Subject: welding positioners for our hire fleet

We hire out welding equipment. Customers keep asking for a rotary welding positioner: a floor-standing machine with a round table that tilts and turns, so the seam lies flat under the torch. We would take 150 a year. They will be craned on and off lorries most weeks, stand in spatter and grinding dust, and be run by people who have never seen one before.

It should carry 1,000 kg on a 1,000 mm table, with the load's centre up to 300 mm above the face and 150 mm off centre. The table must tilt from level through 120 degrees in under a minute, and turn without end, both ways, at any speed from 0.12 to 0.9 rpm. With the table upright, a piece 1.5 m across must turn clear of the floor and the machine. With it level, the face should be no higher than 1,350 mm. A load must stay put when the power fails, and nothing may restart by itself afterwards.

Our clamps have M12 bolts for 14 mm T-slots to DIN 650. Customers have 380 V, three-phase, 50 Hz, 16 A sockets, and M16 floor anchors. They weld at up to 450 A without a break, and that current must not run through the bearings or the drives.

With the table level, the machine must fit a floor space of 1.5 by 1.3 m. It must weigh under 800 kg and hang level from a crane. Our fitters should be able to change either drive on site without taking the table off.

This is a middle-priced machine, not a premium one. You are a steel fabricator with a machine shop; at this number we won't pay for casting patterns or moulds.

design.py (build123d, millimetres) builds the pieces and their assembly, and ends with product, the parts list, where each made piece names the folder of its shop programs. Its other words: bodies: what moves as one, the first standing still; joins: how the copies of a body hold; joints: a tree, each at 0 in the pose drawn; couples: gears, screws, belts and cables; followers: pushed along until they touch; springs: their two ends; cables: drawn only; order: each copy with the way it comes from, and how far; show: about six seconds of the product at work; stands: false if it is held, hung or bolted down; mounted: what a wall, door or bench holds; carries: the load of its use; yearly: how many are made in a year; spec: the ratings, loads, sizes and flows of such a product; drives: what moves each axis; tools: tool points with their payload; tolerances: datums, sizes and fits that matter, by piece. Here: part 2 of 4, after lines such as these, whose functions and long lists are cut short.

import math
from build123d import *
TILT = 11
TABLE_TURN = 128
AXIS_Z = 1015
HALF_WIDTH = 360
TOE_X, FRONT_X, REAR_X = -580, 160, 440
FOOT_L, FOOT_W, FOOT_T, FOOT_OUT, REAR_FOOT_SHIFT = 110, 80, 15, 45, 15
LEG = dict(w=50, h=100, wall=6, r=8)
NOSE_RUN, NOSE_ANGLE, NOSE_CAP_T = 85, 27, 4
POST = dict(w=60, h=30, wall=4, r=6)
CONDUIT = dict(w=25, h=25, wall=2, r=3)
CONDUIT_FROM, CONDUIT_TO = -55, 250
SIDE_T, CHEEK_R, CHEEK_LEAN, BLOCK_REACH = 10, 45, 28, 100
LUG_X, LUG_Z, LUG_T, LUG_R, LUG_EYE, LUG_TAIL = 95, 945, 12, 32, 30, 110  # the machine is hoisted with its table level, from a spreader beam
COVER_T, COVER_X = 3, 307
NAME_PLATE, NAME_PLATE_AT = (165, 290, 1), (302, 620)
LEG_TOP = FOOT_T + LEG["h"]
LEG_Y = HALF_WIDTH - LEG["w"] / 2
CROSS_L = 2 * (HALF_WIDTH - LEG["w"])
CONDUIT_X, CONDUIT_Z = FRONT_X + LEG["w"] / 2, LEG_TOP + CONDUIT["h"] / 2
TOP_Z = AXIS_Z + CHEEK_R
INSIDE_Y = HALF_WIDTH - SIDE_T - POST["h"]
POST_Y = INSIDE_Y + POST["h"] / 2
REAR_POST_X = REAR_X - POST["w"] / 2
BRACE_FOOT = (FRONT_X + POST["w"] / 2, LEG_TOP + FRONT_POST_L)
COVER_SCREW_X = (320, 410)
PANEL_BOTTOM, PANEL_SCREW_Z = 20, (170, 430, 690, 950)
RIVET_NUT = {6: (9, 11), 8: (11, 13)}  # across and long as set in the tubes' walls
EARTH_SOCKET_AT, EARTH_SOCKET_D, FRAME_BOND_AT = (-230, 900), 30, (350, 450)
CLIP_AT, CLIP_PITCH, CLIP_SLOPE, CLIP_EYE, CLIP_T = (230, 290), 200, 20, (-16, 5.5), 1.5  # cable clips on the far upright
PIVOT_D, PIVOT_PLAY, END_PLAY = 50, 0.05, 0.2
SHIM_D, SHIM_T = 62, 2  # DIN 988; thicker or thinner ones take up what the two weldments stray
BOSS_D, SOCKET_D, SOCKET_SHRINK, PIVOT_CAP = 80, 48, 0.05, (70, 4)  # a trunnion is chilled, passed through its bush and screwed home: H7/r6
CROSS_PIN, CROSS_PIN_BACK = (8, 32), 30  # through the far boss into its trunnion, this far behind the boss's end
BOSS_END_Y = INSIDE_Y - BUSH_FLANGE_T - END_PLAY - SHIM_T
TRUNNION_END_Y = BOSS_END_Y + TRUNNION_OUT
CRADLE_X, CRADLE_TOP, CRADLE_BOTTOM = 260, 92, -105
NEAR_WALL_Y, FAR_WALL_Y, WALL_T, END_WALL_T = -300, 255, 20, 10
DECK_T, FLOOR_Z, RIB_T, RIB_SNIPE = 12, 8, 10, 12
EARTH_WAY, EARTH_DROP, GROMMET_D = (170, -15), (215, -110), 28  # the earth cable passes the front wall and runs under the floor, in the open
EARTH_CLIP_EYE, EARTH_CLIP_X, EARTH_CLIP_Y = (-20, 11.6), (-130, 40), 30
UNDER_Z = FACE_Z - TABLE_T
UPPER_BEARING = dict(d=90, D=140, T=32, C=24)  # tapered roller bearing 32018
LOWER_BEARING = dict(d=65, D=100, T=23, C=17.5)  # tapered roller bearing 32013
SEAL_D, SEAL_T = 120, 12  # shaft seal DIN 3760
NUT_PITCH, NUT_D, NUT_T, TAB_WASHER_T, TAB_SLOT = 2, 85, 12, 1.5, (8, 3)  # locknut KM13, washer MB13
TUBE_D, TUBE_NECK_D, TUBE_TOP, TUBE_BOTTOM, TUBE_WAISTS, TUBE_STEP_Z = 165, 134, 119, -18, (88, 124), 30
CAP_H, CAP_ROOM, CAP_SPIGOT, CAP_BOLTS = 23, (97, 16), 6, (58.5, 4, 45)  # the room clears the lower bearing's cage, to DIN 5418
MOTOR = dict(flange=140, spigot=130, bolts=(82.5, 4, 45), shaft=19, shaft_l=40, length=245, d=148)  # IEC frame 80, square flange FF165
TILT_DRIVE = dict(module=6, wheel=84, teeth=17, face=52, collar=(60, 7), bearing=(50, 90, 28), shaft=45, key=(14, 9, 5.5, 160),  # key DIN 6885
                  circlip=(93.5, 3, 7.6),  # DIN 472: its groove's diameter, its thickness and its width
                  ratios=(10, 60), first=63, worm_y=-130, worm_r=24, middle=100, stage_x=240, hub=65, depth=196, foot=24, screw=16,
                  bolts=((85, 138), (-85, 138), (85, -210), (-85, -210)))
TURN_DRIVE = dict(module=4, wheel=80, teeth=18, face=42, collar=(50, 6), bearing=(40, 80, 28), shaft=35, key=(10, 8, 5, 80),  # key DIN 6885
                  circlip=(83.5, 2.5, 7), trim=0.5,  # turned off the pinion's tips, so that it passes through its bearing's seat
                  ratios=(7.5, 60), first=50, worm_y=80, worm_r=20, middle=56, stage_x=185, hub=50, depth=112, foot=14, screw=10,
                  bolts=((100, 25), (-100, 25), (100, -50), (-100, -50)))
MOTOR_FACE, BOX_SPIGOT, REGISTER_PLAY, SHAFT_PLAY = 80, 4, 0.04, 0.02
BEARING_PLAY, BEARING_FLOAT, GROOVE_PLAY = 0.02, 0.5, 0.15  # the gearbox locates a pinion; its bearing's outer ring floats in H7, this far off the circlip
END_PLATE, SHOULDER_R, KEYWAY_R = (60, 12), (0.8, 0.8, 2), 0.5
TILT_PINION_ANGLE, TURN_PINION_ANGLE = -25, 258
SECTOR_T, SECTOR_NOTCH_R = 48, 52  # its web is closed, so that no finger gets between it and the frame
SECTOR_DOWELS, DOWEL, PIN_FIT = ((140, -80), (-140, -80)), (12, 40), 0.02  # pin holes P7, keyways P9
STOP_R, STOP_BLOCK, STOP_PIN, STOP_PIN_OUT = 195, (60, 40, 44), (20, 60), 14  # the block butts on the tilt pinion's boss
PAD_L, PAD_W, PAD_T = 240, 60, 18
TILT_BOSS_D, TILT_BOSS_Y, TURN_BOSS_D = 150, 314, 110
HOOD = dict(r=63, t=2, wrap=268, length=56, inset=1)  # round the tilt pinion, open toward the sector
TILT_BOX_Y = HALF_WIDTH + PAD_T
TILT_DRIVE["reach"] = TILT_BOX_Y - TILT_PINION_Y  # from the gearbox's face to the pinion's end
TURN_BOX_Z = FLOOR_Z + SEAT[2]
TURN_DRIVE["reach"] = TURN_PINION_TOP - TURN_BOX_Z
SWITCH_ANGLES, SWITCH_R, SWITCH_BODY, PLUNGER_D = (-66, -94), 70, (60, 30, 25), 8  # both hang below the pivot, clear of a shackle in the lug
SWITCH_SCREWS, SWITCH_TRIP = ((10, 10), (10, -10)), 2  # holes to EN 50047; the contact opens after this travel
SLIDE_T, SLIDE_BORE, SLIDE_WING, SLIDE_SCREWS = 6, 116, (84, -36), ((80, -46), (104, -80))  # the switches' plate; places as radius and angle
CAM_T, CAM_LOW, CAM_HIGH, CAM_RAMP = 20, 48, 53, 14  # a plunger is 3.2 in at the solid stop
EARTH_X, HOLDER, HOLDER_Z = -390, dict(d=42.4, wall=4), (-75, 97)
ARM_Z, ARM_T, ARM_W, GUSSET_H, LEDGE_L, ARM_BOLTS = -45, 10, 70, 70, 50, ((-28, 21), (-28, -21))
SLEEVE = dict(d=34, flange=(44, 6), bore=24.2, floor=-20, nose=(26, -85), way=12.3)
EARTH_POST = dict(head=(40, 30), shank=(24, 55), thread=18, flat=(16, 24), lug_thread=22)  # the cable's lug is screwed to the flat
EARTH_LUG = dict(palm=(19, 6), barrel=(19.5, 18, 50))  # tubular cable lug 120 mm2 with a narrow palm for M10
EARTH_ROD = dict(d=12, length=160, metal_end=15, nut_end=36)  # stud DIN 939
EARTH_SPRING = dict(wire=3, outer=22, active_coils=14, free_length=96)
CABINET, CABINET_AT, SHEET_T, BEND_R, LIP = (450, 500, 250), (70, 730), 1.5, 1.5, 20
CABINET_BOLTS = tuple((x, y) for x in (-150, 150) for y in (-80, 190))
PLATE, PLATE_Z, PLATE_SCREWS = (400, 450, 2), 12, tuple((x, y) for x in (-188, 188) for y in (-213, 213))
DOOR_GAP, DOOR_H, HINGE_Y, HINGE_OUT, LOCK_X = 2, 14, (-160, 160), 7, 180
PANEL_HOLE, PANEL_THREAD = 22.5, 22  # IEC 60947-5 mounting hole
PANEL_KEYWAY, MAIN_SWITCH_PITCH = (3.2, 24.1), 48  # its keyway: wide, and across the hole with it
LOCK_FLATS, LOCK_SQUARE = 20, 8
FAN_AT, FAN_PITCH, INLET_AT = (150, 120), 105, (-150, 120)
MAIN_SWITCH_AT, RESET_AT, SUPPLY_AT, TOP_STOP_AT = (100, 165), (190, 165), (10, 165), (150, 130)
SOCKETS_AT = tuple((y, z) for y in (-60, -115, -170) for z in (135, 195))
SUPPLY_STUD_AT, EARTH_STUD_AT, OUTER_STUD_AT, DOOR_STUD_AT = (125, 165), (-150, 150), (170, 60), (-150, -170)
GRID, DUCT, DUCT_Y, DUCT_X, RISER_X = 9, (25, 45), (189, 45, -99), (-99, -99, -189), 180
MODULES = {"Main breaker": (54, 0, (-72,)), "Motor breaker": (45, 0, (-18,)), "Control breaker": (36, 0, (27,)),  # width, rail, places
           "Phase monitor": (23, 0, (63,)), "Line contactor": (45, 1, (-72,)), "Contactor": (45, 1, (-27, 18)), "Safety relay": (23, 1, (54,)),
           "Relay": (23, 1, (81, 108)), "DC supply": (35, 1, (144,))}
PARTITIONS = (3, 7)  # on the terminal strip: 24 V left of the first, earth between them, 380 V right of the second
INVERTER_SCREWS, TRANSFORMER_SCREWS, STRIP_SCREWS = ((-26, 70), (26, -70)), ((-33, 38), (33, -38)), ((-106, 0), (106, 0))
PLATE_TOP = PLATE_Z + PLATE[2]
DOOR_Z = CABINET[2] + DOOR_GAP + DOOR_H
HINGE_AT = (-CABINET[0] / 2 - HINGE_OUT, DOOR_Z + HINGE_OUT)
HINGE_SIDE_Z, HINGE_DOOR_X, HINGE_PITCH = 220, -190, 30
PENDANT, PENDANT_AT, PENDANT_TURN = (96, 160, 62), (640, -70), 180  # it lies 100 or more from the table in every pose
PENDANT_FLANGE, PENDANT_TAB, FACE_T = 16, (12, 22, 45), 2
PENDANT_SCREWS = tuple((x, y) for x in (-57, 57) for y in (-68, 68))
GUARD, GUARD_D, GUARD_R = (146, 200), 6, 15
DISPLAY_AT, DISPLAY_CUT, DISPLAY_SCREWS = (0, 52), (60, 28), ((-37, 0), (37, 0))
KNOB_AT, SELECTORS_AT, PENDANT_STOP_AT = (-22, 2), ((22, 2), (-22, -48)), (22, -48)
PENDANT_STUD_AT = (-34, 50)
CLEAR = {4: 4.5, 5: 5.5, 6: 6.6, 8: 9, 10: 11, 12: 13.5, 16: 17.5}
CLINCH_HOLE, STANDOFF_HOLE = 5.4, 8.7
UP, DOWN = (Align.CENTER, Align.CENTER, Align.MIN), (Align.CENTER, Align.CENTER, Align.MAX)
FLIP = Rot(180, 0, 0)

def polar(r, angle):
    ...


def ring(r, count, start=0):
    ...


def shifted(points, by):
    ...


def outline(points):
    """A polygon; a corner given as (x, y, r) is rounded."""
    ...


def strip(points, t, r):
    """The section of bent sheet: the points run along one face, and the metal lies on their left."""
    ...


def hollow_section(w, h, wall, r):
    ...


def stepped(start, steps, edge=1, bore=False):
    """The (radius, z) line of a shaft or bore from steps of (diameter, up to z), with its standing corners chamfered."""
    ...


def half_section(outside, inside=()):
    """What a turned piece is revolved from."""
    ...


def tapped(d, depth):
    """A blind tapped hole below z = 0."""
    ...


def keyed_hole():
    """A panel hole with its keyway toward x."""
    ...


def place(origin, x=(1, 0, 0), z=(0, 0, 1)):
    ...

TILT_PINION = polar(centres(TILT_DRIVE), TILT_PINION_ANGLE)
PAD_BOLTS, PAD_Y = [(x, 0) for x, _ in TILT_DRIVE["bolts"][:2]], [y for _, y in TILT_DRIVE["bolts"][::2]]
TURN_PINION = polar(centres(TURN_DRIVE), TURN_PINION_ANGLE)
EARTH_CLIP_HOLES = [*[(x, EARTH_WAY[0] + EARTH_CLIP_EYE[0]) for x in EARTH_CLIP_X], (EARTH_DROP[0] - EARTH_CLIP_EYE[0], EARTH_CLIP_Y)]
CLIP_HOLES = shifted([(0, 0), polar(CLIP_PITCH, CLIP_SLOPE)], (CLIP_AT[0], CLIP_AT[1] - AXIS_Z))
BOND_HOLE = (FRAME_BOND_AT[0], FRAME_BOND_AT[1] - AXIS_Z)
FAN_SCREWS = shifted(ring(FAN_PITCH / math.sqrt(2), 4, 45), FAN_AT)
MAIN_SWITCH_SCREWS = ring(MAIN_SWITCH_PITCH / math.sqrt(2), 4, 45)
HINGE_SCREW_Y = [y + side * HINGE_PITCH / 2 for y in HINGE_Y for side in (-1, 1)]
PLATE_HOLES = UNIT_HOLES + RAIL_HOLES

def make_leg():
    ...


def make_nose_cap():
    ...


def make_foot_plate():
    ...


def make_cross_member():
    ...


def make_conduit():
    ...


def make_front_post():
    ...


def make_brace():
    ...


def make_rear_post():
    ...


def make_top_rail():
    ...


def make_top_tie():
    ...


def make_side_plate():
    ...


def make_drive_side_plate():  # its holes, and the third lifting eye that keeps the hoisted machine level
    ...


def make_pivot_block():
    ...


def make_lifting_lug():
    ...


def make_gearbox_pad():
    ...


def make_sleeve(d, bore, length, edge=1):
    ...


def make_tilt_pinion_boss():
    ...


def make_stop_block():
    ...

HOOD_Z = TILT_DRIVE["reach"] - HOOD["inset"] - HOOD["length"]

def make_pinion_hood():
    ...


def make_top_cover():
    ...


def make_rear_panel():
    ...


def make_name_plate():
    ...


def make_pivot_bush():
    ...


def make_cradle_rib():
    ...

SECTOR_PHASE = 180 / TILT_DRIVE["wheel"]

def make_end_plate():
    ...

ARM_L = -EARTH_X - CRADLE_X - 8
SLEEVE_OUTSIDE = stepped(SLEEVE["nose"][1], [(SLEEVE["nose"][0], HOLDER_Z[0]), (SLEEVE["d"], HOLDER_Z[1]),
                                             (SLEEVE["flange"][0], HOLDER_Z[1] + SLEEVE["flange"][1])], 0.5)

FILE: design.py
SLEEVE_TOP = SLEEVE_OUTSIDE[-1][1]
EARTH_POST_OUTSIDE = stepped(EARTH_POST["shank"][1], [(EARTH_POST["shank"][0], UNDER_Z - EARTH_POST["head"][1]), (EARTH_POST["head"][0], UNDER_Z)])
EARTH_LEAD_Z = UNDER_Z - EARTH_POST["head"][1] + EARTH_POST["flat"][1] / 2
SPRING_L = EARTH_POST["shank"][1] - SLEEVE["floor"]


def make_earth_ledge():
    with BuildPart() as ledge:
        extrude(outline([(0, -ARM_W / 2), (0, ARM_W / 2), (-LEDGE_L, ARM_W / 2, 5), (-LEDGE_L, -ARM_W / 2, 5)]), ARM_T, dir=(0, 0, 1))
        with Locations(*ARM_BOLTS):
            Hole(10 / 2)
    return ledge.part


def make_earth_arm():
    waist = HOLDER["d"] / 2 - 6
    with BuildPart() as arm:
        half = [(0, waist), (ARM_L - LEDGE_L, ARM_W / 2), (ARM_L, ARM_W / 2, 5)]
        extrude(outline([*[(x, -y, *r) for x, y, *r in half], *half[::-1]]), ARM_T, dir=(0, 0, 1))
        Hole(HOLDER["d"] / 2)
        with Locations(*shifted(ARM_BOLTS, (-EARTH_X - CRADLE_X, 0))):
            Hole(CLEAR[10] / 2)
    return arm.part


def make_earth_gusset():
    with BuildPart() as gusset:
        extrude(outline([(HOLDER["d"] / 2, 0), (ARM_L, 0), (ARM_L, GUSSET_H / 2), (HOLDER["d"] / 2, GUSSET_H)]), ARM_T)
    return gusset.part


def make_earth_holder():
    return make_sleeve(HOLDER["d"], HOLDER["d"] - 2 * HOLDER["wall"], HOLDER_Z[1] - HOLDER_Z[0], 0)


def make_earth_sleeve():
    with BuildPart() as sleeve:
        revolve(half_section(SLEEVE_OUTSIDE), Axis.Z)
        Hole(SLEEVE["way"] / 2)
        with Locations((0, 0, SLEEVE["floor"])):
            Cylinder(SLEEVE["bore"] / 2, SLEEVE_TOP - SLEEVE["floor"], align=UP, mode=Mode.SUBTRACT)
    return sleeve.part


def make_earth_post():
    with BuildPart() as post:
        revolve(half_section(EARTH_POST_OUTSIDE), Axis.Z)
        with Locations(place((0, 0, EARTH_POST["shank"][1]), z=(0, 0, -1))):
            add(tapped(EARTH_ROD["d"], EARTH_POST["thread"]), mode=Mode.SUBTRACT)
        with Locations(place((EARTH_POST["flat"][0], 0, EARTH_LEAD_Z), (0, 1, 0), (1, 0, 0))):
            Box(EARTH_POST["head"][0], EARTH_POST["flat"][1], EARTH_POST["head"][0], align=UP, mode=Mode.SUBTRACT)
            add(tapped(10, EARTH_POST["lug_thread"]), mode=Mode.SUBTRACT)
    return post.part


def make_earth_spring():
    return make_sleeve(EARTH_SPRING["outer"], EARTH_SPRING["outer"] - 2 * EARTH_SPRING["wire"], SPRING_L, 0)


# ================================================================ cabinet
SIDE_X, LID_Y = CABINET[0] / 2, CABINET[1] / 2
RIGHT_WALL_HOLES = (MAIN_SWITCH_AT, RESET_AT, SUPPLY_AT, *SOCKETS_AT)


def make_cabinet_shell():
    depth = CABINET[2]
    with BuildPart() as shell:
        section = [(LIP - SIDE_X, depth), (-SIDE_X, depth), (-SIDE_X, 0), (SIDE_X, 0), (SIDE_X, depth), (SIDE_X - LIP, depth)]
        extrude(Plane.XZ * strip(section, SHEET_T, BEND_R), LID_Y - SHEET_T, both=True)
        for d, places in ((10, CABINET_BOLTS), (STANDOFF_HOLE, PLATE_SCREWS)):
            with Locations(*places):
                Hole(d / 2)
        with BuildSketch(Plane.YZ):
            with Locations(MAIN_SWITCH_AT, RESET_AT, *SOCKETS_AT):
                add(keyed_hole())
            with Locations(SUPPLY_AT):
                Circle(PANEL_HOLE / 2)
            with Locations(*shifted(MAIN_SWITCH_SCREWS, MAIN_SWITCH_AT)):
                Circle(CLINCH_HOLE / 2)
        extrude(amount=SIDE_X, mode=Mode.SUBTRACT)
        with BuildSketch(Plane.YZ):
            with Locations(FAN_AT, INLET_AT), GridLocations(10, 0, 9, 1):
                SlotOverall(84, 5, rotation=90)
            with Locations(*FAN_SCREWS):
                Circle(CLEAR[4] / 2)
            with Locations(*[(y, HINGE_SIDE_Z) for y in HINGE_SCREW_Y]):
                Circle(CLINCH_HOLE / 2)
        extrude(amount=-SIDE_X, mode=Mode.SUBTRACT)
    return shell.part


def make_cabinet_lid(hole, *places):
    """Its outside is z = 0, and y runs from the back to the lip."""
    depth, lip_x, relief = CABINET[2], SIDE_X - LIP - 0.5, SHEET_T + BEND_R + 1
    with BuildPart() as lid:
        extrude(Plane.YZ * strip([(0, 0), (depth, 0), (depth, LIP)], SHEET_T, BEND_R), lip_x, both=True)
        half = [(SIDE_X, 0, 3), (SIDE_X, depth, 3), (lip_x + 2, depth), (lip_x + 2, depth - relief), (lip_x, depth - relief)]
        extrude(outline([*half, *[(-x, *rest) for x, *rest in half[::-1]]]), SHEET_T, dir=(0, 0, 1))
        with BuildSketch():
            with Locations(*places):
                add(hole)
        extrude(amount=SHEET_T, mode=Mode.SUBTRACT)
    return lid.part


def make_cabinet_top():
    return make_cabinet_lid(keyed_hole(), TOP_STOP_AT)


def make_cabinet_bottom():
    return make_cabinet_lid(Circle(6 / 2), *[(-x, z) for x, z in (SUPPLY_STUD_AT, EARTH_STUD_AT, OUTER_STUD_AT)])


def make_cabinet_door():
    """A shallow pan, with its outside at z = 0."""
    corner = SHEET_T + BEND_R
    with BuildPart() as door:
        for plane, half, across in ((Plane.XZ, SIDE_X, LID_Y), (Plane.YZ, LID_Y, SIDE_X)):
            extrude(plane * strip([(half, -DOOR_H), (half, 0), (-half, 0), (-half, -DOOR_H)], SHEET_T, BEND_R), across - corner, both=True)
        with BuildSketch():
            with Locations((LOCK_X, 0)):
                Circle(PANEL_HOLE / 2)
                Rectangle(LOCK_FLATS + 0.4, 2 * PANEL_HOLE, mode=Mode.INTERSECT)
        extrude(amount=-SHEET_T, mode=Mode.SUBTRACT)
        for d, places in ((6, [DOOR_STUD_AT]), (CLINCH_HOLE, [(HINGE_DOOR_X, y) for y in HINGE_SCREW_Y])):
            with Locations(*places):
                Hole(d / 2)
    return door.part


def make_mounting_plate():
    with BuildPart() as plate:
        with BuildSketch():
            RectangleRounded(*PLATE[:2], 4)
        extrude(amount=PLATE[2])
        with Locations(*PLATE_SCREWS):
            Hole(7 / 2)
        with Locations(*PLATE_HOLES):
            Hole(CLINCH_HOLE / 2)
    return plate.part


# ================================================================ pendant
PENDANT_GLAND_Z, PENDANT_BLOCK, PENDANT_BLOCK_Y = 28, (78, 12, 36), -23


def make_pendant_box():
    x, y, high, corner = PENDANT[0] / 2, PENDANT[1] / 2, PENDANT[2], SHEET_T + BEND_R
    brim, rim = x + PENDANT_FLANGE, high - SHEET_T
    with BuildPart() as box:
        extrude(Plane.XZ * strip([(-brim, rim), (-x, rim), (-x, 0), (x, 0), (x, rim), (brim, rim)], SHEET_T, BEND_R), y - corner, both=True)
        extrude(Plane.YZ * strip([(-y, high - 0.5), (-y, 0), (y, 0), (y, high - 0.5)], SHEET_T, BEND_R), x - corner, both=True)
        with Locations((0, 0, rim)), GridLocations(2 * brim + PENDANT_TAB[0], 2 * PENDANT_TAB[2], 2, 2):
            Box(*PENDANT_TAB[:2], SHEET_T, align=UP)
        for d, places in ((CLINCH_HOLE, PENDANT_SCREWS), (6, [PENDANT_STUD_AT])):
            with Locations(*places):
                Hole(d / 2)
        with Locations(place((0, -y, PENDANT_GLAND_Z), z=(0, -1, 0))):
            Cylinder(PANEL_HOLE / 2, SHEET_T, align=DOWN, mode=Mode.SUBTRACT)
    return box.part


def make_pendant_face():
    with BuildPart() as face:
        with BuildSketch():
            RectangleRounded(PENDANT[0] + 2 * PENDANT_FLANGE, PENDANT[1], 4)
            with Locations(DISPLAY_AT):
                RectangleRounded(*DISPLAY_CUT, 1, mode=Mode.SUBTRACT)
            with Locations(KNOB_AT, *SELECTORS_AT, PENDANT_STOP_AT):
                add(keyed_hole(), mode=Mode.SUBTRACT)
        extrude(amount=FACE_T)
        for d, places in ((5, PENDANT_SCREWS), (CLINCH_HOLE, shifted(DISPLAY_SCREWS, DISPLAY_AT))):
            with Locations(*places):
                Hole(d / 2)
    return face.part


GUARD_GAP = 1


def make_pendant_guard():
    x, y = GUARD[0] / 2, GUARD[1] / 2
    with BuildPart() as guard:
        with BuildLine() as path:
            FilletPolyline((GUARD_GAP / 2, -y), (x, -y), (x, y), (-x, y), (-x, -y), (-GUARD_GAP / 2, -y), radius=GUARD_R)
        with BuildSketch(Plane((GUARD_GAP / 2, -y, 0), z_dir=(1, 0, 0))):
            Circle(GUARD_D / 2)
        sweep(path=path.wire())
    return guard.part


# ================================================================ bought: fasteners
HEADS = {6: (10, 5), 10: (16, 8), 16: (24, 14)}


def hexagon(across_flats):
    return outline(ring(across_flats / math.sqrt(3), 6))


def make_cap_screw(d, length):
    head, key = HEADS[d]
    with BuildPart() as screw:
        revolve(half_section(stepped(-length, [(d, 0), (head, d)], 0.6)), Axis.Z)
        extrude(Plane.XY.offset(d) * hexagon(key), -0.55 * d, mode=Mode.SUBTRACT)
    return screw.part


def make_button_screw(d, length):
    head, high = 1.75 * d, 0.55 * d
    with BuildPart() as screw:
        revolve(half_section([(d / 2 - 0.6, -length), (d / 2, 0.6 - length), (d / 2, 0), (head / 2, 0), (head / 2, 0.15 * high),
                              (0.45 * head, 0.4 * high), (0.36 * head, 0.75 * high), (0.4 * d, high)]), Axis.Z)
        extrude(Plane.XY.offset(high) * hexagon(0.62 * d), -0.6 * high, mode=Mode.SUBTRACT)
    return screw.part


def make_pan_screw(length):
    with BuildPart() as screw:
        revolve(half_section([(1.55, -length), (2, 0.5 - length), (2, 0), (4, 0), (4, 1.4), (2.45, 3.1)]), Axis.Z)
        with Locations((0, 0, 3.1)), PolarLocations(0, 2, angular_range=180):
            Box(4, 0.9, 1.8, align=DOWN, mode=Mode.SUBTRACT)
    return screw.part


def make_nut(d, across_flats, high):
    with BuildPart() as nut:
        extrude(hexagon(across_flats), high)
        Hole(d / 2)
    return nut.part


def make_round(start, steps, bore=0, edge=0.4):
    """A plain round standard part."""
    with BuildPart() as part:
        revolve(half_section(stepped(start, steps, edge)), Axis.Z)
        if bore:
            Hole(bore / 2)
    return part.part


def make_rivet_nut(d):
    """Flush-headed, below z = 0; the bulge behind the wall is left out."""
    across, length = RIVET_NUT[d]
    return make_round(-length, [(across, 0)], d, 0.3)


def make_key(drive):
    width, high, depth, length = drive["key"]
    with BuildPart() as key:
        with BuildSketch(Plane.YZ.offset(drive["shaft"] / 2 - depth)):
            with Locations((0, -drive["middle"])):
                SlotOverall(length - 0.2, width, rotation=90)
        extrude(amount=high)
        chamfer(key.faces().sort_by(Axis.X)[0].edges(), KEYWAY_R)
    return key.part


def make_circlip(drive):
    """As it lies in its groove, with the two eyes that pliers draw together."""
    groove, thick, wide = drive["circlip"]
    with BuildPart() as clip:
        with BuildSketch():
            Circle(groove / 2)
            with Locations((wide / 5, 0)):
                Circle(groove / 2 - 0.8 * wide, mode=Mode.SUBTRACT)
            with Locations(*[polar(groove / 2 - wide + 1.5, side * 22) for side in (-1, 1)]):
                Circle(4)
                Circle(1.5, mode=Mode.SUBTRACT)
            Polygon((0, 0), polar(groove, -15), polar(groove, 15), align=None, mode=Mode.SUBTRACT)
        extrude(amount=thick)
    return clip.part


def make_grease_nipple():
    with BuildPart() as nipple:
        revolve(half_section([(3, -5), (3, 3), (2.2, 5), (2.2, 7), (3.2, 8), (3.2, 9.5), (1.8, 11)]), Axis.Z)
        extrude(hexagon(8), 3)
        Hole(0.8)
    return nipple.part


def make_locknut():
    with BuildPart() as nut:
        add(make_round(0, [(NUT_D, NUT_T)], LOWER_BEARING["d"], 1.5))
        with PolarLocations(NUT_D / 2, 4):
            Box(6, 7, NUT_T, align=UP, mode=Mode.SUBTRACT)
    return nut.part


def make_tab_washer():
    with BuildPart() as washer:
        with BuildSketch():
            Circle(NUT_D / 2 - 3)
            with PolarLocations(NUT_D / 2 - 2, 13):
                Rectangle(6, 6)
            Circle(LOWER_BEARING["d"] / 2 + 0.1, mode=Mode.SUBTRACT)
            with Locations((LOWER_BEARING["d"] / 2, 0)):
                Rectangle(2 * TAB_SLOT[1] - 1, TAB_SLOT[0] - 0.5)
        extrude(amount=TAB_WASHER_T)
    return washer.part


# ================================================================ bought: bearings and seal
def make_taper_ring(d, D, T, C, cone):
    """The cup, or the cone with its rollers; the cup's back is z = 0."""
    small, large = 0.3 * d / 2 + 0.7 * D / 2, D / 2 - 3
    with BuildPart() as part:
        if cone:
            rib = d / 2 + (D - d) / 5
            revolve(half_section([(rib - 2, 0), (rib, 2), (small - 0.05, 2), (large - 0.05, C), (large - 2, T - 3), (rib, T - 3), (rib, T)],
                                 stepped(0, [(d, T)], 1.5, bore=True)), Axis.Z)
        else:
            revolve(half_section(stepped(0, [(D, C)], 1.5), [(small, 0), (small, 2), (large, C)]), Axis.Z)
    return part.part


def make_roller_ring(d, D, wide, inner):
    """The inner ring with its rollers, or the outer ring with its seals."""
    land, track = d / 2 + (D - d) / 8, D / 2 - (D - d) / 8
    barrel = [(land, 0), (land, 2), (track - 1, 3), (track, wide / 2), (track - 1, wide - 3), (land, wide - 2), (land, wide)]
    with BuildPart() as part:
        if inner:
            revolve(half_section(barrel, stepped(0, [(d, wide)], 1.1, bore=True)), Axis.Z)
        else:
            revolve(half_section(stepped(0.05, [(D, wide - 0.05)], 1.1), [(r + 0.05, min(max(z, 0.05), wide - 0.05)) for r, z in barrel]), Axis.Z)
    return part.part


def make_o_ring(bore, cord):
    with BuildPart() as o_ring:
        Torus((bore + cord) / 2, cord / 2)
    return o_ring.part


def make_shaft_seal():
    """Its lip faces z = 0, which is fitted outward, so that spent grease can leave."""
    bore, rim = SEAL_D / 2, UPPER_BEARING["D"] / 2
    with BuildPart() as seal:
        revolve(Plane.XZ * outline([(rim - 2, 0), (rim, 0), (rim, SEAL_T - 1), (rim - 0.5, SEAL_T), (bore + 1.5, SEAL_T), (bore, 4), (bore, 3),
                                    (bore + 3, 2), (bore + 3.5, SEAL_T - 2), (rim - 2, SEAL_T - 2)]), Axis.Z)
    return seal.part


# ================================================================ bought: motors and worm gearboxes
MOTOR_GLAND = (90, -64, -100)


def make_motor_stator(brake=0):
    cowl, length, fins = MOTOR["d"] / 2, MOTOR["length"] + brake, -170
    with BuildPart() as motor:
        revolve(half_section([(cowl - 12, -length), (cowl, 14 - length), (cowl, fins), (62, fins), (62, -22), (54, -10),
                              (MOTOR["spigot"] / 2 - 0.02, -10), (MOTOR["spigot"] / 2 - 0.02, 2), (MOTOR["spigot"] / 2 - 1, 3)]), Axis.Z)
        with BuildSketch():
            RectangleRounded(MOTOR["flange"], MOTOR["flange"], 10)
            with Locations(*ring(*MOTOR["bolts"])):
                Circle(CLEAR[10] / 2, mode=Mode.SUBTRACT)
        extrude(amount=-10)
        with Locations((0, 0, fins)), PolarLocations(66, 24):
            Box(12, 3, 140, align=UP)
        with BuildSketch(Plane.YZ.offset(58)):
            with Locations((0, -100)):
                RectangleRounded(80, 80, 8)
        extrude(amount=50)
        with BuildSketch(Plane.YZ.offset(108)):
            with Locations((0, -100)):
                RectangleRounded(84, 84, 10)
        extrude(amount=6)
        with Locations(place(MOTOR_GLAND, z=(0, -1, 0))):
            Cylinder(10, 26, align=DOWN)
        room = [(58, 3 - length), (58, fins - 22 - brake), (10.05, fins - 22 - brake), (10.05, -165), (50, -165), (50, -142), (35.3, -142), (35.3, -48),
                (50, -48), (50, -26), (10.05, -26), (10.05, 3)]
        revolve(half_section(room), Axis.Z, mode=Mode.SUBTRACT)
        with Locations((0, 0, -length)), GridLocations(12, 12, 6, 6):
            Box(8, 8, 4, align=UP, mode=Mode.SUBTRACT)
    return motor.part


def motor_key(play=0):
    with BuildPart(mode=Mode.PRIVATE) as key:
        with Locations((MOTOR["shaft"] / 2, 0, 0 if play else 6)):
            Box(5 + 2 * play, 6, MOTOR["shaft_l"] + 1 if play else MOTOR["shaft_l"] - 10, align=UP)
    return key.part


def make_motor_rotor(brake=0):
    with BuildPart() as rotor:
        steps = [(108, -222 - brake), (20, -165.2), (26, -140), (70, -50), (26, -26.2), (20, 0), (MOTOR["shaft"], MOTOR["shaft_l"])]
        revolve(half_section(stepped(-225 - brake, steps, 0.5)), Axis.Z)
        with Locations((0, 0, -223 - brake)), PolarLocations(38, 8):
            Box(30, 2, 22, align=UP)
        add(motor_key())
    return rotor.part


def gearbox_axes(drive):
    """Where the main worm, the first worm and the motor lie in a gearbox whose mounting face is z = 0."""
    first = Vector(drive["stage_x"], drive["worm_y"], -drive["middle"] - drive["first"])
    return (place((0, drive["worm_y"], -drive["middle"]), (0, 1, 0), (1, 0, 0)), place(first, (0, 0, -1), (0, 1, 0)),
            place(first + Vector(0, MOTOR_FACE), (0, 0, -1), (0, -1, 0)))


def first_wheel(drive):
    return 2 * (drive["first"] - 12)


def gearbox_shafts(drive, play=0):
    """Start and steps of the output, the main worm and the first worm; with play, of the rooms that they run in."""
    wheel, middle, stage, worm = 2 * (abs(drive["worm_y"]) - drive["worm_r"] - 0.5), drive["middle"], drive["stage_x"], 2 * drive["worm_r"]
    room, side = 40 * play, 2 * play
    return ((-drive["depth"], [(drive["hub"] + play, -middle - 24 - side), (wheel + room, -middle + 24 + side), (drive["hub"] + play, BOX_SPIGOT)]),
            (-wheel / 2 - 14 - side, [(25 + play, -wheel / 2 + 10), (worm + room, wheel / 2 - 10), (25 + play, stage - 12 - side),
                                      (first_wheel(drive) + room, stage + 12 + side), (25 + play, stage + 30 + side)]),
            (-48 - side, [(17 + play, -30), (23 + room, 30), (32 + play, 48 - side), (47 + play, 60 + side), (32 + play, MOTOR_FACE - 4 + room)]))


def make_gearbox_case(drive, main_box):
    worm, first, motor = gearbox_axes(drive)
    stage, wheel = drive["stage_x"], first_wheel(drive)
    with BuildPart() as case:
        add(main_box)
        add(make_round(-1, [(drive["bearing"][1] + BEARING_PLAY - REGISTER_PLAY, BOX_SPIGOT)], edge=0.8))
        add(worm * make_round(60, [(68, stage - 50), (wheel + 16, stage - 38), (wheel + 24, stage + 34), (70, stage + 42)], edge=2))
        add(first * make_round(-58, [(56, -50), (62, 45), (84, MOTOR_FACE - 11)], edge=2))
        with BuildSketch(Plane(worm).offset(stage)):
            with Locations((0, -16)):
                RectangleRounded(wheel + 30, 2 * drive["first"] + 30, 12)
        extrude(amount=30, both=True)
        with BuildSketch(Plane(motor)):
            RectangleRounded(MOTOR["flange"], MOTOR["flange"], 10)
            with Locations(*ring(*MOTOR["bolts"])):
                Circle(10 / 2, mode=Mode.SUBTRACT)
        extrude(amount=12)
        with Locations(motor):
            Cylinder(MOTOR["spigot"] / 2, 3.5, align=UP, mode=Mode.SUBTRACT)
        for where, shaft in zip((Location(), worm, first), gearbox_shafts(drive, 0.1)):
            add(where * make_round(*shaft, edge=0), mode=Mode.SUBTRACT)
        with Locations(*drive["bolts"]):
            Cylinder(CLEAR[drive["screw"]] / 2, drive["foot"], align=DOWN, mode=Mode.SUBTRACT)
    return case.part


def make_tilt_gearbox_case():
    foot, middle, worm_y = TILT_DRIVE["foot"], TILT_DRIVE["middle"], TILT_DRIVE["worm_y"]
    with BuildPart() as box:
        with BuildSketch(Plane.XY.offset(-foot + 4)):
            with Locations((0, -33)):
                RectangleRounded(270, 310, 30)
        extrude(amount=-155)
        Cylinder(80, foot, align=DOWN)
        for y, way in ((135, -1), (-207, 1)):
            with Locations((0, y)):
                Box(220, 50, foot, align=DOWN)
            with Locations((0, y + way * 2, -foot)), GridLocations(55, 0, 3, 1):
                Box(10, 40, 45, align=DOWN)
        add(make_round(-TILT_DRIVE["depth"] + 2, [(100, -186), (224, -170)], edge=3))
        for x, y in ring(98, 6):
            extrude(Pos(x, y, -186) * hexagon(16), -6)
        with Locations((0, 20, -middle)), GridLocations(0, 24, 1, 6):
            Box(286, 8, 120)
        with BuildSketch(Plane.YZ.offset(-130)):
            with Locations((worm_y, -middle)):
                RectangleRounded(92, 92, 16)
        extrude(amount=-18)
        for y, z in shifted(ring(46, 4, 45), (worm_y, -middle)):
            extrude(Plane.YZ.offset(-148) * Pos(y, z) * hexagon(13), -5)
        with Locations((-50, 142, -135), (50, 142, -135)):
            Torus(17, 5, rotation=(0, 90, 0))
        extrude(Plane.XZ.offset(-120) * Pos(0, -120) * hexagon(22), -12)
    return make_gearbox_case(TILT_DRIVE, box.part)


def make_rotation_gearbox_case():
    middle, worm_y = TURN_DRIVE["middle"], TURN_DRIVE["worm_y"]
    with BuildPart() as box:
        add(make_round(-TURN_DRIVE["depth"] + 2, [(104, -100), (160, -10)], edge=3))
        with BuildSketch():
            with Locations((0, -12)):
                RectangleRounded(230, 106, 14)
        extrude(amount=-TURN_DRIVE["foot"])
        with Locations((0, worm_y - 22, -middle)):
            Box(172, 44, 72)
        with Locations((0, worm_y, -middle)):
            Cylinder(36, 176, rotation=(0, 90, 0))
        with Locations((0, 0, -middle)):
            for z in range(-30, 31, 15):
                with Locations((0, 0, z)):
                    Cylinder(85, 3)
    return make_gearbox_case(TURN_DRIVE, box.part)


def make_gearbox_output(drive):
    width, high, depth, _ = drive["key"]
    with BuildPart() as output:
        add(make_round(*gearbox_shafts(drive)[0]))
        revolve(half_section(stepped(-drive["depth"], [(drive["shaft"], BOX_SPIGOT)], bore=True)), Axis.Z, mode=Mode.SUBTRACT)
        Box(drive["shaft"] / 2 + high - depth + 0.3, width, 3 * drive["depth"], align=(Align.MIN, Align.CENTER, Align.CENTER), mode=Mode.SUBTRACT)
    return output.part


def make_gearbox_worm(drive):
    return make_round(*gearbox_shafts(drive)[1])


def make_gearbox_input(drive):
    with BuildPart() as shaft:
        add(make_round(*gearbox_shafts(drive)[2]))
        with Locations(place((0, 0, MOTOR_FACE), z=(0, 0, -1))):
            Cylinder(MOTOR["shaft"] / 2, MOTOR["shaft_l"] + 1, align=UP, mode=Mode.SUBTRACT)
            add(motor_key(0.3), mode=Mode.SUBTRACT)
    return shaft.part


# ================================================================ bought: switches and switchgear
PLUNGER_Z, PLUNGER_TRAVEL = 12.5, 6
PLUNGER_END = CAM_LOW - SWITCH_R + 38


def make_limit_switch():
    length, wide, high = SWITCH_BODY
    with BuildPart() as switch:
        with BuildSketch():
            with Locations((length / 2, 0)):
                RectangleRounded(length, wide, 3)
        extrude(amount=high)
        with Locations(place((0, 0, PLUNGER_Z), (0, 1, 0), (1, 0, 0))):
            add(make_round(-10, [(16, 1)]))
            add(make_round(length - 1, [(15, length + 12)]))
            add(make_round(-10, [(PLUNGER_D + 0.1, PLUNGER_END - 3.1), (PLUNGER_D + 3.1, PLUNGER_END + PLUNGER_TRAVEL)], edge=0), mode=Mode.SUBTRACT)
        with Locations(*SWITCH_SCREWS):
            Hole(CLEAR[4] / 2)
    return switch.part


def make_switch_plunger():
    tip = CAM_LOW - SWITCH_R
    with BuildPart() as plunger:
        add(make_round(tip + PLUNGER_D / 2, [(PLUNGER_D, PLUNGER_END - 3), (PLUNGER_D + 3, PLUNGER_END)], edge=0))
        with Locations((0, 0, tip + PLUNGER_D / 2)):
            Sphere(PLUNGER_D / 2)
    return plunger.part


PANEL_THREAD_L = 14


def make_panel_part(depth, front):
    """A part for a keyed 22 mm panel hole, with the panel's face at z = 0; contact blocks that clip on behind its nut are drawn round."""
    wide, across = PANEL_KEYWAY
    with BuildPart() as part:
        add(make_round(-depth, [(20, -PANEL_THREAD_L), (PANEL_THREAD, 0), *front], edge=0.8))
        Box(across - PANEL_HOLE / 2 - 0.35, wide - 0.4, SHEET_T - 0.2, align=(Align.MIN, Align.CENTER, Align.MAX))  # the nib that keeps it from turning
    return part.part


def make_stop_button():
    with BuildPart() as button:
        add(make_panel_part(40, [(30, 10), (20, 18)]))
        revolve(half_section([(20, 18), (20, 26, 2), (14, 31, 8)]), Axis.Z)
    return button.part


def make_selector():
    with BuildPart() as selector:
        add(make_panel_part(40, [(29, 8), (22, 13)]))
        with Locations((0, 0, 12)):
            Box(6, 26, 13, align=UP)
    return selector.part


def make_main_switch():
    with BuildPart() as switch:
        with BuildSketch():
            RectangleRounded(64, 64, 5)
            with Locations(*MAIN_SWITCH_SCREWS):
                Circle(CLEAR[4] / 2, mode=Mode.SUBTRACT)
        extrude(amount=5)
        add(make_panel_part(62, [(30, 4)]))
        add(make_round(4, [(48, 16)], edge=2))
        with Locations((0, 0, 15)):
            Box(12, 50, 16, align=UP)
    return switch.part


def make_plug():
    with BuildPart() as plug:
        add(make_round(0, [(30, 18), (24, 42), (18, 56)], edge=1))
        Cylinder(PANEL_THREAD / 2, 12, align=UP, mode=Mode.SUBTRACT)
    return plug.part


def make_socket_cap():
    with BuildPart() as cap:
        add(make_round(0, [(28, 15)], edge=1))
        Cylinder(PANEL_THREAD / 2, 12, align=UP, mode=Mode.SUBTRACT)
    return cap.part


def make_display():
    with BuildPart() as display:
        with BuildSketch():
            RectangleRounded(DISPLAY_CUT[0] + 26, DISPLAY_CUT[1] + 8, 3)
        extrude(amount=4)
        with BuildSketch():
            RectangleRounded(DISPLAY_CUT[0] - 1, DISPLAY_CUT[1] - 1, 1)
        extrude(amount=-24)
        with Locations((0, 0, 4)):
            Box(52, 20, 0.8, align=DOWN, mode=Mode.SUBTRACT)
        with Locations(*DISPLAY_SCREWS):
            Hole(CLEAR[4] / 2)
    return display.part


def make_din_rail(length):  # top hat rail EN 60715, 35 x 7.5
    half = [(13.5, 0), (13.5, 6.5), (17.5, 6.5), (17.5, 7.5), (12.5, 7.5), (12.5, 1)]
    with BuildPart() as rail:
        extrude(Plane.YZ * outline([*half, *[(-y, z) for y, z in half[::-1]]]), length, dir=(1, 0, 0))
        with Locations((GRID, 0), (length - GRID, 0)):
            Hole(CLEAR[4] / 2)
    return rail.part


MODULE_Y = 42


def make_module(width, high, levers=0):
    """A unit that clips on the rail, with its terminal screws."""
    half = [(16, 7.5), (16, 20), (17.5, 20), (17.5, 6.5), (17, 6.5), (17.8, 4), (19, 4), (19, 20), (20.5, 20), (20.5, 4), (MODULE_Y, 4), (MODULE_Y, 52),
            (23, 52), (23, high)]
    with BuildPart() as module:
        extrude(Plane.YZ * outline([*half, *[(-y, z) for y, z in half[::-1]]]), width / 2 - 0.2, both=True)
        with Locations((0, 0, 52)), GridLocations(width / max(width // 14, 2), 66, int(max(width // 14, 2)), 2):
            Cylinder(3.2, 3, align=DOWN, mode=Mode.SUBTRACT)
        if levers:
            with Locations((0, 4, high)), GridLocations(width / levers, 0, levers, 1):
                Box(width / levers - 4, 9, 9, align=UP)
    return module.part


def make_footed(foot, body, screws):
    """A box on a thin foot that two screws hold."""
    with BuildPart() as unit:
        Box(*foot, align=UP)
        Box(*body, align=UP)
        with Locations(*screws):
            Hole(CLEAR[4] / 2)
    return unit.part


FOOT_PLATE_T, INVERTER_Y, TRANSFORMER_Y, STRIP_Y = 4, 62, 30, 32
STRIP_DECKS = ((STRIP_Y, 42), (22, 50), (12, 58))  # half width and height; a block's three decks take the phases of the supply or of one motor


def make_inverter():
    with BuildPart() as inverter:
        add(make_footed((68, 152, FOOT_PLATE_T), (68, 2 * INVERTER_Y, 130), INVERTER_SCREWS))
        with Locations((0, 0, 8)), GridLocations(9, 0, 7, 1):
            Box(5, 2 * INVERTER_Y, 10, align=UP, mode=Mode.SUBTRACT)
        with Locations((0, 30, 130)):
            Box(56, 50, 4, align=UP)
            with Locations((16, 10, 4)):
                Cylinder(7, 8, align=UP)
            with Locations((0, -12, 4)), GridLocations(17, 11, 3, 2):
                Box(12, 7, 1.5, align=UP)
    return inverter.part


def make_transformer():
    with BuildPart() as transformer:
        add(make_footed((78, 88, FOOT_PLATE_T), (54, 2 * TRANSFORMER_Y, 62), TRANSFORMER_SCREWS))
        Box(78, 36, 72, align=UP)
    return transformer.part


def make_terminal_strip():
    with BuildPart() as terminals:
        add(make_footed((224, 20, FOOT_PLATE_T), (196, 2 * STRIP_Y, FOOT_PLATE_T), STRIP_SCREWS))
        for half, high in STRIP_DECKS:
            Box(196, 2 * half, high, align=UP)
            with Locations((0, 0, high)), GridLocations(GRID, 2 * half - 10, 21, 2):
                Box(6, 6, 3, align=DOWN, mode=Mode.SUBTRACT)
        with Locations(*[(GRID * k, 0) for k in PARTITIONS]):
            Box(2, 2 * STRIP_Y + 6, STRIP_DECKS[-1][1] + 3, align=UP)
    return terminals.part


def make_pendant_terminals():
    with BuildPart() as terminals:
        Box(*PENDANT_BLOCK, align=UP)
        with Locations((0, 0, PENDANT_BLOCK[2])), GridLocations(4.8, 0, 16, 1):
            Box(3, 6, 2, align=DOWN, mode=Mode.SUBTRACT)
    return terminals.part


def make_duct(start, end):
    """Slotted wiring duct with its lid, along x; its slots stand on the grid."""
    wide, high = DUCT
    with BuildPart() as duct:
        extrude(Plane.YZ.offset(start) * Pos(0, high / 2) * hollow_section(wide, high, 1.2, 1.5), end - start)
        with Locations(*[(x, 0, 6) for x in range(-30 * GRID, 30 * GRID, GRID) if start + 4 < x < end - 4]):
            Box(5.5, wide, high - 11, align=UP, mode=Mode.SUBTRACT)
    return duct.part


FAN_T = 38


def make_fan():
    with BuildPart() as fan:
        with BuildSketch():
            RectangleRounded(120, 120, 6)
            Circle(57, mode=Mode.SUBTRACT)
            Circle(26)
            with Locations(*ring(FAN_PITCH / math.sqrt(2), 4, 45)):
                Circle(4 / 2, mode=Mode.SUBTRACT)
        extrude(amount=FAN_T)
        with Locations((0, 0, FAN_T / 2)), PolarLocations(41, 5):
            Box(36, 36, 2, rotation=(45, 0, 0))
    return fan.part


def make_hinge_leaf(on_door):
    """A corner hinge about z: one leaf lies on the cabinet's side, the other on the door."""
    reach = (HINGE_DOOR_X - HINGE_AT[0] if on_door else HINGE_AT[1] - HINGE_SIDE_Z)
    with BuildPart() as leaf:
        with Locations((8, HINGE_OUT - 1.5)):
            Box(reach, 3, 50, align=(Align.MIN, Align.CENTER, Align.CENTER))
        for z, long in ((0, 20),) if on_door else ((-17.55, 14.9), (17.55, 14.9)):
            with Locations((0, 0, z)):
                Cylinder(6, long)
                extrude(Pos(0, 0, z) * outline([(0, 2), (9, HINGE_OUT - 3), (9, HINGE_OUT), (0, 6)]), long / 2, both=True)
        if on_door:
            Hole(2.55)
        else:
            Cylinder(2.5, 50)
        with Locations(*[place((reach, HINGE_OUT, z), z=(0, 1, 0)) for z in (-HINGE_PITCH / 2, HINGE_PITCH / 2)]):
            Cylinder(CLEAR[4] / 2, 4, align=DOWN, mode=Mode.SUBTRACT)
    return leaf.part


LATCH_Z, TONGUE_T, LOCK_THREAD = CABINET[2] - SHEET_T - DOOR_Z, 3, 14


def make_lock_barrel():
    with BuildPart() as barrel:
        add(make_round(-PANEL_THREAD_L - 1, [(PANEL_THREAD, 0), (28, 4)], 12.1))
        with GridLocations(LOCK_FLATS + 2, 0, 2, 1):
            Box(2, PANEL_THREAD, PANEL_THREAD_L + 1, align=DOWN, mode=Mode.SUBTRACT)
    return barrel.part


def make_lock_spindle():
    with BuildPart() as spindle:
        add(make_round(LATCH_Z, [(12, 4.1), (18, 7)], edge=0))
        with Locations((0, 0, 7)):
            Box(5, 34, 14, align=UP)
        with Locations((0, 0, LATCH_Z - TONGUE_T + 0.2)):
            Box(LOCK_SQUARE, LOCK_SQUARE, TONGUE_T, align=UP)
            Cylinder(6 / 2, LOCK_THREAD, align=UP, mode=Mode.SUBTRACT)
    return spindle.part


def make_lock_tongue():
    with BuildPart() as tongue:
        with BuildSketch():
            with Locations((14, 0)):
                SlotOverall(46, 18)
            Rectangle(LOCK_SQUARE + 0.1, LOCK_SQUARE + 0.1, mode=Mode.SUBTRACT)
        extrude(amount=-TONGUE_T)
        chamfer(tongue.faces().sort_by(Axis.Z)[-1].outer_wire().edges(), 2)  # leads it in behind the cabinet's lip
    return tongue.part


def make_conduit_grommet():
    with BuildPart() as grommet:
        with BuildSketch():
            RectangleRounded(CONDUIT["w"] - 1, CONDUIT["h"] - 1, CONDUIT["r"])
        extrude(amount=3)
        with BuildSketch():
            RectangleRounded(CONDUIT["w"] - 2 * CONDUIT["wall"], CONDUIT["h"] - 2 * CONDUIT["wall"], 2)
        extrude(amount=-12)
        Hole(5)
    return grommet.part

def make_front_grommet():
    return make_round(-2, [(GROMMET_D + 6, 0), (GROMMET_D, END_WALL_T), (GROMMET_D + 2, END_WALL_T + 2)], GROMMET_D - 6)


def make_earth_lug():
    (wide, thick), (barrel, start, end) = EARTH_LUG["palm"], EARTH_LUG["barrel"]
    with BuildPart() as lug:
        with BuildSketch():
            Circle(wide / 2)
            Rectangle(start + 4, wide, align=(Align.MIN, Align.CENTER))
            Circle(10.5 / 2, mode=Mode.SUBTRACT)
        extrude(amount=thick)
        add(place((0, 0, barrel / 2 - 0.5), (0, 1, 0), (1, 0, 0)) * make_round(start, [(barrel, end)], edge=1))
    return lug.part


TERMINAL_T, TERMINAL_END, LOCK_WASHER_T = 1, (20, 0, 2.75), 0.7


def make_ring_terminal():
    with BuildPart() as lug:
        with BuildSketch():
            Circle(13 / 2)
            Rectangle(TERMINAL_END[0], 4, align=(Align.MIN, Align.CENTER))
            Circle(6.4 / 2, mode=Mode.SUBTRACT)
        extrude(amount=TERMINAL_T)
        with Locations(place(TERMINAL_END, (0, 1, 0), (1, 0, 0))):
            Cylinder(2.7, 9, align=DOWN)
    return lug.part


def make_cable_clip(eye):
    across, r = eye
    with BuildPart() as clip:
        with BuildSketch(Plane.YZ):
            with Locations(eye):
                Circle(r)
            with Locations((across, 0)):
                Rectangle(8 - across, CLIP_T, align=Align.MIN)
            with Locations(eye):
                Circle(r - CLIP_T + 0.1, mode=Mode.SUBTRACT)
        extrude(amount=6, both=True)
        Hole(CLEAR[6] / 2)
    return clip.part


# ================================================================ where things stand
def side_view(y, x=0, z=AXIS_Z):
    """For a plate that is drawn as seen from the side: its thickness runs from y toward the viewer."""
    return place((x, y, z), z=(0, -1, 0))


def mesh_angle(drive, pinion_at, wheel_turn):
    return pinion_at + 180 + 180 / drive["teeth"] - (wheel_turn - pinion_at) * drive["wheel"] / drive["teeth"]


SIDES = (-1, 1)
CRADLE = Pos(0, 0, AXIS_Z) * Rot(0, -TILT, 0)
TABLE = CRADLE * Rot(0, 0, TABLE_TURN)
SECTOR = CRADLE * side_view(FAR_WALL_Y + SECTOR_T, z=0)
TILT_BOX = side_view(TILT_BOX_Y) * Pos(*TILT_PINION)
TURN_BOX = CRADLE * Pos(*TURN_PINION, TURN_BOX_Z)
TILT_SHAFT = TILT_BOX * Rot(0, 0, mesh_angle(TILT_DRIVE, TILT_PINION_ANGLE, TILT + SECTOR_PHASE))
TURN_SHAFT = TURN_BOX * Rot(0, 0, mesh_angle(TURN_DRIVE, TURN_PINION_ANGLE, TABLE_TURN))
DRIVES = ((TILT_DRIVE, TILT_BOX, TILT_SHAFT), (TURN_DRIVE, TURN_BOX, TURN_SHAFT))
TILT_WORM, TILT_INPUT, TILT_MOTOR = (TILT_BOX * where for where in gearbox_axes(TILT_DRIVE))
TURN_WORM, TURN_INPUT, TURN_MOTOR = (TURN_BOX * where for where in gearbox_axes(TURN_DRIVE))
PIVOTS = [CRADLE * place((0, 0, 0), (-side, 0, 0), (0, side, 0)) for side in SIDES]
DIAL = PIVOTS[1] * Pos(0, 0, TRUNNION_END_Y + CAM_T)
FAR_FACE = side_view(HALF_WIDTH)
CROSS_PIN_TOP = PIVOTS[1] * place((0, BOSS_D / 2, BOSS_END_Y - CROSS_PIN_BACK), z=(0, 1, 0))
SWITCHES = [FAR_FACE * Rot(0, 0, angle) * FLIP * Pos(SWITCH_R, 0, SLIDE_T) for angle in SWITCH_ANGLES]
TOWARD_AXIS = Rot(0, 0, TILT_PINION_ANGLE + 180)
PLUNGERS = [switch * place((0, 0, PLUNGER_Z), (0, 1, 0), (1, 0, 0)) for switch in SWITCHES]
CLIPS = [FAR_FACE * Pos(*at) * Rot(0, 0, CLIP_SLOPE) * FLIP for at in CLIP_HOLES]
CAP_SCREWS = [CRADLE * place((*at, TUBE_BOTTOM - CAP_H), (0, 1, 0), (0, 0, -1)) for at in ring(*CAP_BOLTS)]
LOOP_CLIP = CAP_SCREWS[3]
EARTH = CRADLE * Pos(EARTH_X, 0, 0)
EARTH_FLAT = EARTH * place((EARTH_POST["flat"][0], 0, EARTH_LEAD_Z), (0, 1, 0), (1, 0, 0))
EARTH_CLIPS = [CRADLE * place((*at, FLOOR_Z), along, (0, 0, -1)) for at, along in zip(EARTH_CLIP_HOLES, ((1, 0, 0), (1, 0, 0), (0, 1, 0)))]
REAR = place((REAR_X, 0, 0), (0, 1, 0), (1, 0, 0))
EARTH_SOCKET = REAR * Pos(*EARTH_SOCKET_AT, COVER_T)
BOX = REAR * Pos(*CABINET_AT, COVER_T)
BOARD = BOX * Pos(0, 0, PLATE_TOP)
DOOR = BOX * Pos(0, 0, DOOR_Z)
HAND = Pos(*PENDANT_AT, CABINET_AT[1] + LID_Y) * Rot(0, 0, PENDANT_TURN)
HAND_FACE = HAND * Pos(0, 0, PENDANT[2] + FACE_T)
HAND_GLAND = HAND * place((0, -PENDANT[1] / 2, PENDANT_GLAND_Z), z=(0, -1, 0))
TOP_STOP = BOX * place((TOP_STOP_AT[0], LID_Y, TOP_STOP_AT[1]), z=(0, 1, 0))
SUPPLY_STUD, EARTH_STUD = (BOX * place((x, -LID_Y, z), z=(0, 1, 0)) for x, z in (SUPPLY_STUD_AT, EARTH_STUD_AT))
DOOR_STUD = DOOR * Pos(*DOOR_STUD_AT) * Rot(0, 180, 0)
OUTER_STUD = BOX * place((OUTER_STUD_AT[0], SHEET_T - LID_Y, OUTER_STUD_AT[1]), z=(0, -1, 0))
PENDANT_STUD = HAND * Pos(*PENDANT_STUD_AT) * Rot(0, 0, -90)
STUDS = (EARTH_STUD, DOOR_STUD, OUTER_STUD, SUPPLY_STUD, PENDANT_STUD)
FRAME_BOND = FAR_FACE * Pos(*BOND_HOLE) * FLIP
STRIP_LUG, DOOR_LUG, OUTER_LUG, SUPPLY_LUG, PENDANT_LUG = (where * Pos(0, 0, SHEET_T) for where in STUDS)
BRAID_LUG = STRIP_LUG * Pos(0, 0, TERMINAL_T) * Rot(0, 0, 180)
LUGS = (STRIP_LUG, DOOR_LUG, OUTER_LUG, SUPPLY_LUG, FRAME_BOND, BRAID_LUG, PENDANT_LUG)
LOCK_WASHERS = [where * Pos(0, 0, TERMINAL_T) for where in (BRAID_LUG, *LUGS[1:4], PENDANT_LUG, FRAME_BOND)]
LOCK = DOOR * Pos(LOCK_X, 0)
MAINS_PLUG = place((660, 250, 30), z=(0, -1, 0))


def wall(side, at):
    """A place on the outside of the cabinet's left or right wall."""
    return BOX * place((side * SIDE_X, *at), (0, 1, 0), (side, 0, 0))


SOCKETS = [wall(1, at) for at in SOCKETS_AT]
MOTOR_SOCKETS, PENDANT_SOCKET, SWITCH_SOCKETS = (SOCKETS[5], SOCKETS[4]), SOCKETS[1], (SOCKETS[0], SOCKETS[2], SOCKETS[3])
MAIN_SWITCH_FIXINGS = [wall(1, at) for at in shifted(MAIN_SWITCH_SCREWS, MAIN_SWITCH_AT)]
HINGE_SCREWS = [*[wall(-1, (y, HINGE_SIDE_Z)) for y in HINGE_SCREW_Y], *[DOOR * Pos(HINGE_DOOR_X, y) for y in HINGE_SCREW_Y]]
CLINCH_NUTS = [*[(where, SHEET_T) for where in (*HINGE_SCREWS, *[HAND * Pos(*at, PENDANT[2]) for at in PENDANT_SCREWS])],
               *[(HAND_FACE * Pos(*at), FACE_T) for at in shifted(DISPLAY_SCREWS, DISPLAY_AT)], *[(BOARD * Pos(*at), PLATE[2]) for at in PLATE_HOLES],
               *[(where, SHEET_T) for where in MAIN_SWITCH_FIXINGS]]
HAND_CONTROLS = [HAND_FACE * Pos(*at) for at in (KNOB_AT, *SELECTORS_AT, PENDANT_STOP_AT)]
RING_NUT_T = 6
RING_NUTS = [*[(where, SHEET_T) for where in (*[wall(1, at) for at in RIGHT_WALL_HOLES], TOP_STOP, LOCK, HAND_GLAND)],
             *[(where, FACE_T) for where in HAND_CONTROLS]]
DUCT_END = RISER_X - DUCT[0] / 2 - 0.5
RISER = (DUCT_Y[2] - DUCT[0] / 2, DUCT_Y[0] + DUCT[0] / 2)

if __name__ == "__main__":
    leg, nose_cap, foot_plate, cross_member = make_leg(), make_nose_cap(), make_foot_plate(), make_cross_member()
    front_post, brace, rear_post, top_rail = make_front_post(), make_brace(), make_rear_post(), make_top_rail()
    pivot_block, lug, bush = make_pivot_block(), make_lifting_lug(), make_pivot_bush()
    pad, rib, end_plate, conduit_grommet = make_gearbox_pad(), make_cradle_rib(), make_end_plate(), make_conduit_grommet()
    limit_switch, plunger, clip, earth_clip = make_limit_switch(), make_switch_plunger(), make_cable_clip(CLIP_EYE), make_cable_clip(EARTH_CLIP_EYE)
    m10x20, m10x25, m10x35, m10x40, m10x70, m10x120 = (make_cap_screw(10, length) for length in (20, 25, 35, 40, 70, 120))
    m6x30, m6x35, m16x40, m16x50 = (make_cap_screw(*size) for size in ((6, 30), (6, 35), (16, 40), (16, 50)))
    m6x10, m6x12, m6x16, m8x16 = (make_button_screw(*size) for size in ((6, 10), (6, 12), (6, 16), (8, 16)))
    m4x6, m4x8, m4x10, m4x30 = (make_pan_screw(length) for length in (6, 8, 10, 30))
    m6_rivet_nut, m8_rivet_nut = make_rivet_nut(6), make_rivet_nut(8)
    shim = make_round(0, [(SHIM_D, SHIM_T)], PIVOT_D + 0.1, 0)
    nipple, dowel, stop_pin = make_grease_nipple(), make_round(0, [DOWEL], edge=1.2), make_round(0, [STOP_PIN], edge=2)
    m6_nut, m8_nut, m12_nut, ring_nut = make_nut(6, 10, 5.2), make_nut(8, 13, 6.8), make_nut(12, 18, 6), make_nut(PANEL_THREAD, 27, RING_NUT_T)
    clinch_nut, standoff = make_round(-0.9, [(CLINCH_HOLE, 0), (7.9, 2)], 4, 0), make_round(0, [(STANDOFF_HOLE, PLATE_Z)], 6, 0)
    stud, ring_terminal, lock_washer = make_round(0, [(6, 15)], edge=0), make_ring_terminal(), make_round(0, [(11, LOCK_WASHER_T)], 6.4, 0)
    socket, plug, stop_button, selector = make_panel_part(24, [(28, 3), (PANEL_THREAD, 14)]), make_plug(), make_stop_button(), make_selector()
    gland = make_round(-PANEL_THREAD_L, [(PANEL_THREAD, 0), (29, 6), (26, 26)], 14.4, 0.8)
    contactor, relay, duct = make_module(MODULES["Contactor"][0], 86), make_module(MODULES["Relay"][0], 66), make_duct(DUCT_X[0], DUCT_END)
    fixed_leaf, door_leaf = make_hinge_leaf(False), make_hinge_leaf(True)

    assembly = Compound(children=[
        *[Pos(TOE_X, side * LEG_Y) * foot_plate for side in SIDES],  # Foot plate
        *[Pos(REAR_X, side * (LEG_Y + REAR_FOOT_SHIFT)) * Rot(0, 0, 180) * foot_plate for side in SIDES],  # Foot plate
        *[Pos(TOE_X + NOSE_CAP_T, side * LEG_Y, LEG_TOP - LEG["h"] / 2) * leg for side in SIDES],  # Leg
        *[Pos(TOE_X + NOSE_CAP_T, side * LEG_Y, LEG_TOP - LEG["h"] / 2) * nose_cap for side in SIDES],  # Nose cap
        *[side_view(CROSS_L / 2, x, LEG_TOP - LEG["h"] / 2) * cross_member for x in (FRONT_X + LEG["w"] / 2, REAR_X - LEG["w"] / 2)],  # Cross member
        side_view(CONDUIT_TO, CONDUIT_X, CONDUIT_Z) * make_conduit(),  # Conduit-1
        *[place((CONDUIT_X, y, CONDUIT_Z), z=(0, side, 0)) * conduit_grommet for side, y in zip(SIDES, (CONDUIT_FROM, CONDUIT_TO))],  # Conduit grommet
        *[Pos(BRACE_FOOT[0], side * POST_Y, LEG_TOP) * front_post for side in SIDES],  # Front post
        *[Pos(BRACE_FOOT[0], side * POST_Y, BRACE_FOOT[1]) * Rot(0, -CHEEK_LEAN, 0) * brace for side in SIDES],  # Brace
        *[Pos(REAR_POST_X, side * POST_Y, LEG_TOP) * rear_post for side in SIDES],  # Rear post
        *[place((BLOCK_REACH, side * POST_Y, TOP_Z - POST["w"] / 2), (0, 0, 1), (1, 0, 0)) * top_rail for side in SIDES],  # Top rail
        side_view(INSIDE_Y, REAR_POST_X, TOP_Z - POST["h"] / 2) * make_top_tie(),  # Top tie-1
        *[side_view(side * POST_Y + POST["h"] / 2) * pivot_block for side in SIDES],  # Pivot block
        side_view(SIDE_T - HALF_WIDTH) * make_side_plate(),  # Side plate-1
        FAR_FACE * make_drive_side_plate(),  # Drive side plate-1
        *[place((LUG_X - side * LUG_T / 2, side * HALF_WIDTH, LUG_Z), (0, side, 0), (side, 0, 0)) * lug for side in SIDES],  # Lifting lug
        *[TILT_BOX * Pos(0, y) * pad for y in PAD_Y],  # Gearbox pad
        TILT_BOX * make_tilt_pinion_boss(),  # Tilt pinion boss-1
        TILT_BOX * TOWARD_AXIS * Pos((TILT_BOSS_D + STOP_BLOCK[0]) / 2, 0, PAD_T + SIDE_T) * make_stop_block(),  # Stop block-1
        TILT_BOX * TOWARD_AXIS * Pos(0, 0, HOOD_Z) * Rot(0, 0, 180 - HOOD["wrap"] / 2) * make_pinion_hood(),  # Pinion hood-1
        *[Pos(x, side * POST_Y, TOP_Z) * m6_rivet_nut for x in COVER_SCREW_X for side in SIDES],  # Cover rivet nut
        *[REAR * Pos(side * POST_Y, z) * m8_rivet_nut for z in PANEL_SCREW_Z for side in SIDES],  # Panel rivet nut
        Pos(COVER_X, 0, TOP_Z) * make_top_cover(),  # Top cover-1
        *[Pos(x, side * POST_Y, TOP_Z + COVER_T) * m6x16 for x in COVER_SCREW_X for side in SIDES],  # Cover screw
        REAR * make_rear_panel(),  # Rear panel-1
        *[REAR * Pos(side * POST_Y, z, COVER_T) * m8x16 for z in PANEL_SCREW_Z for side in SIDES],  # Panel screw
        side_view(-HALF_WIDTH, *NAME_PLATE_AT) * make_name_plate(),  # Name plate-1
        *[place((0, side * INSIDE_Y, AXIS_Z), (0, 0, 1), (0, side, 0)) * bush for side in SIDES],  # Pivot bush
        *[Pos(0, side * POST_Y, TOP_Z) * nipple for side in SIDES],  # Grease nipple
        CRADLE * Pos(0, 0, TUBE_BOTTOM - CAP_H) * FLIP * nipple,  # Grease nipple-3
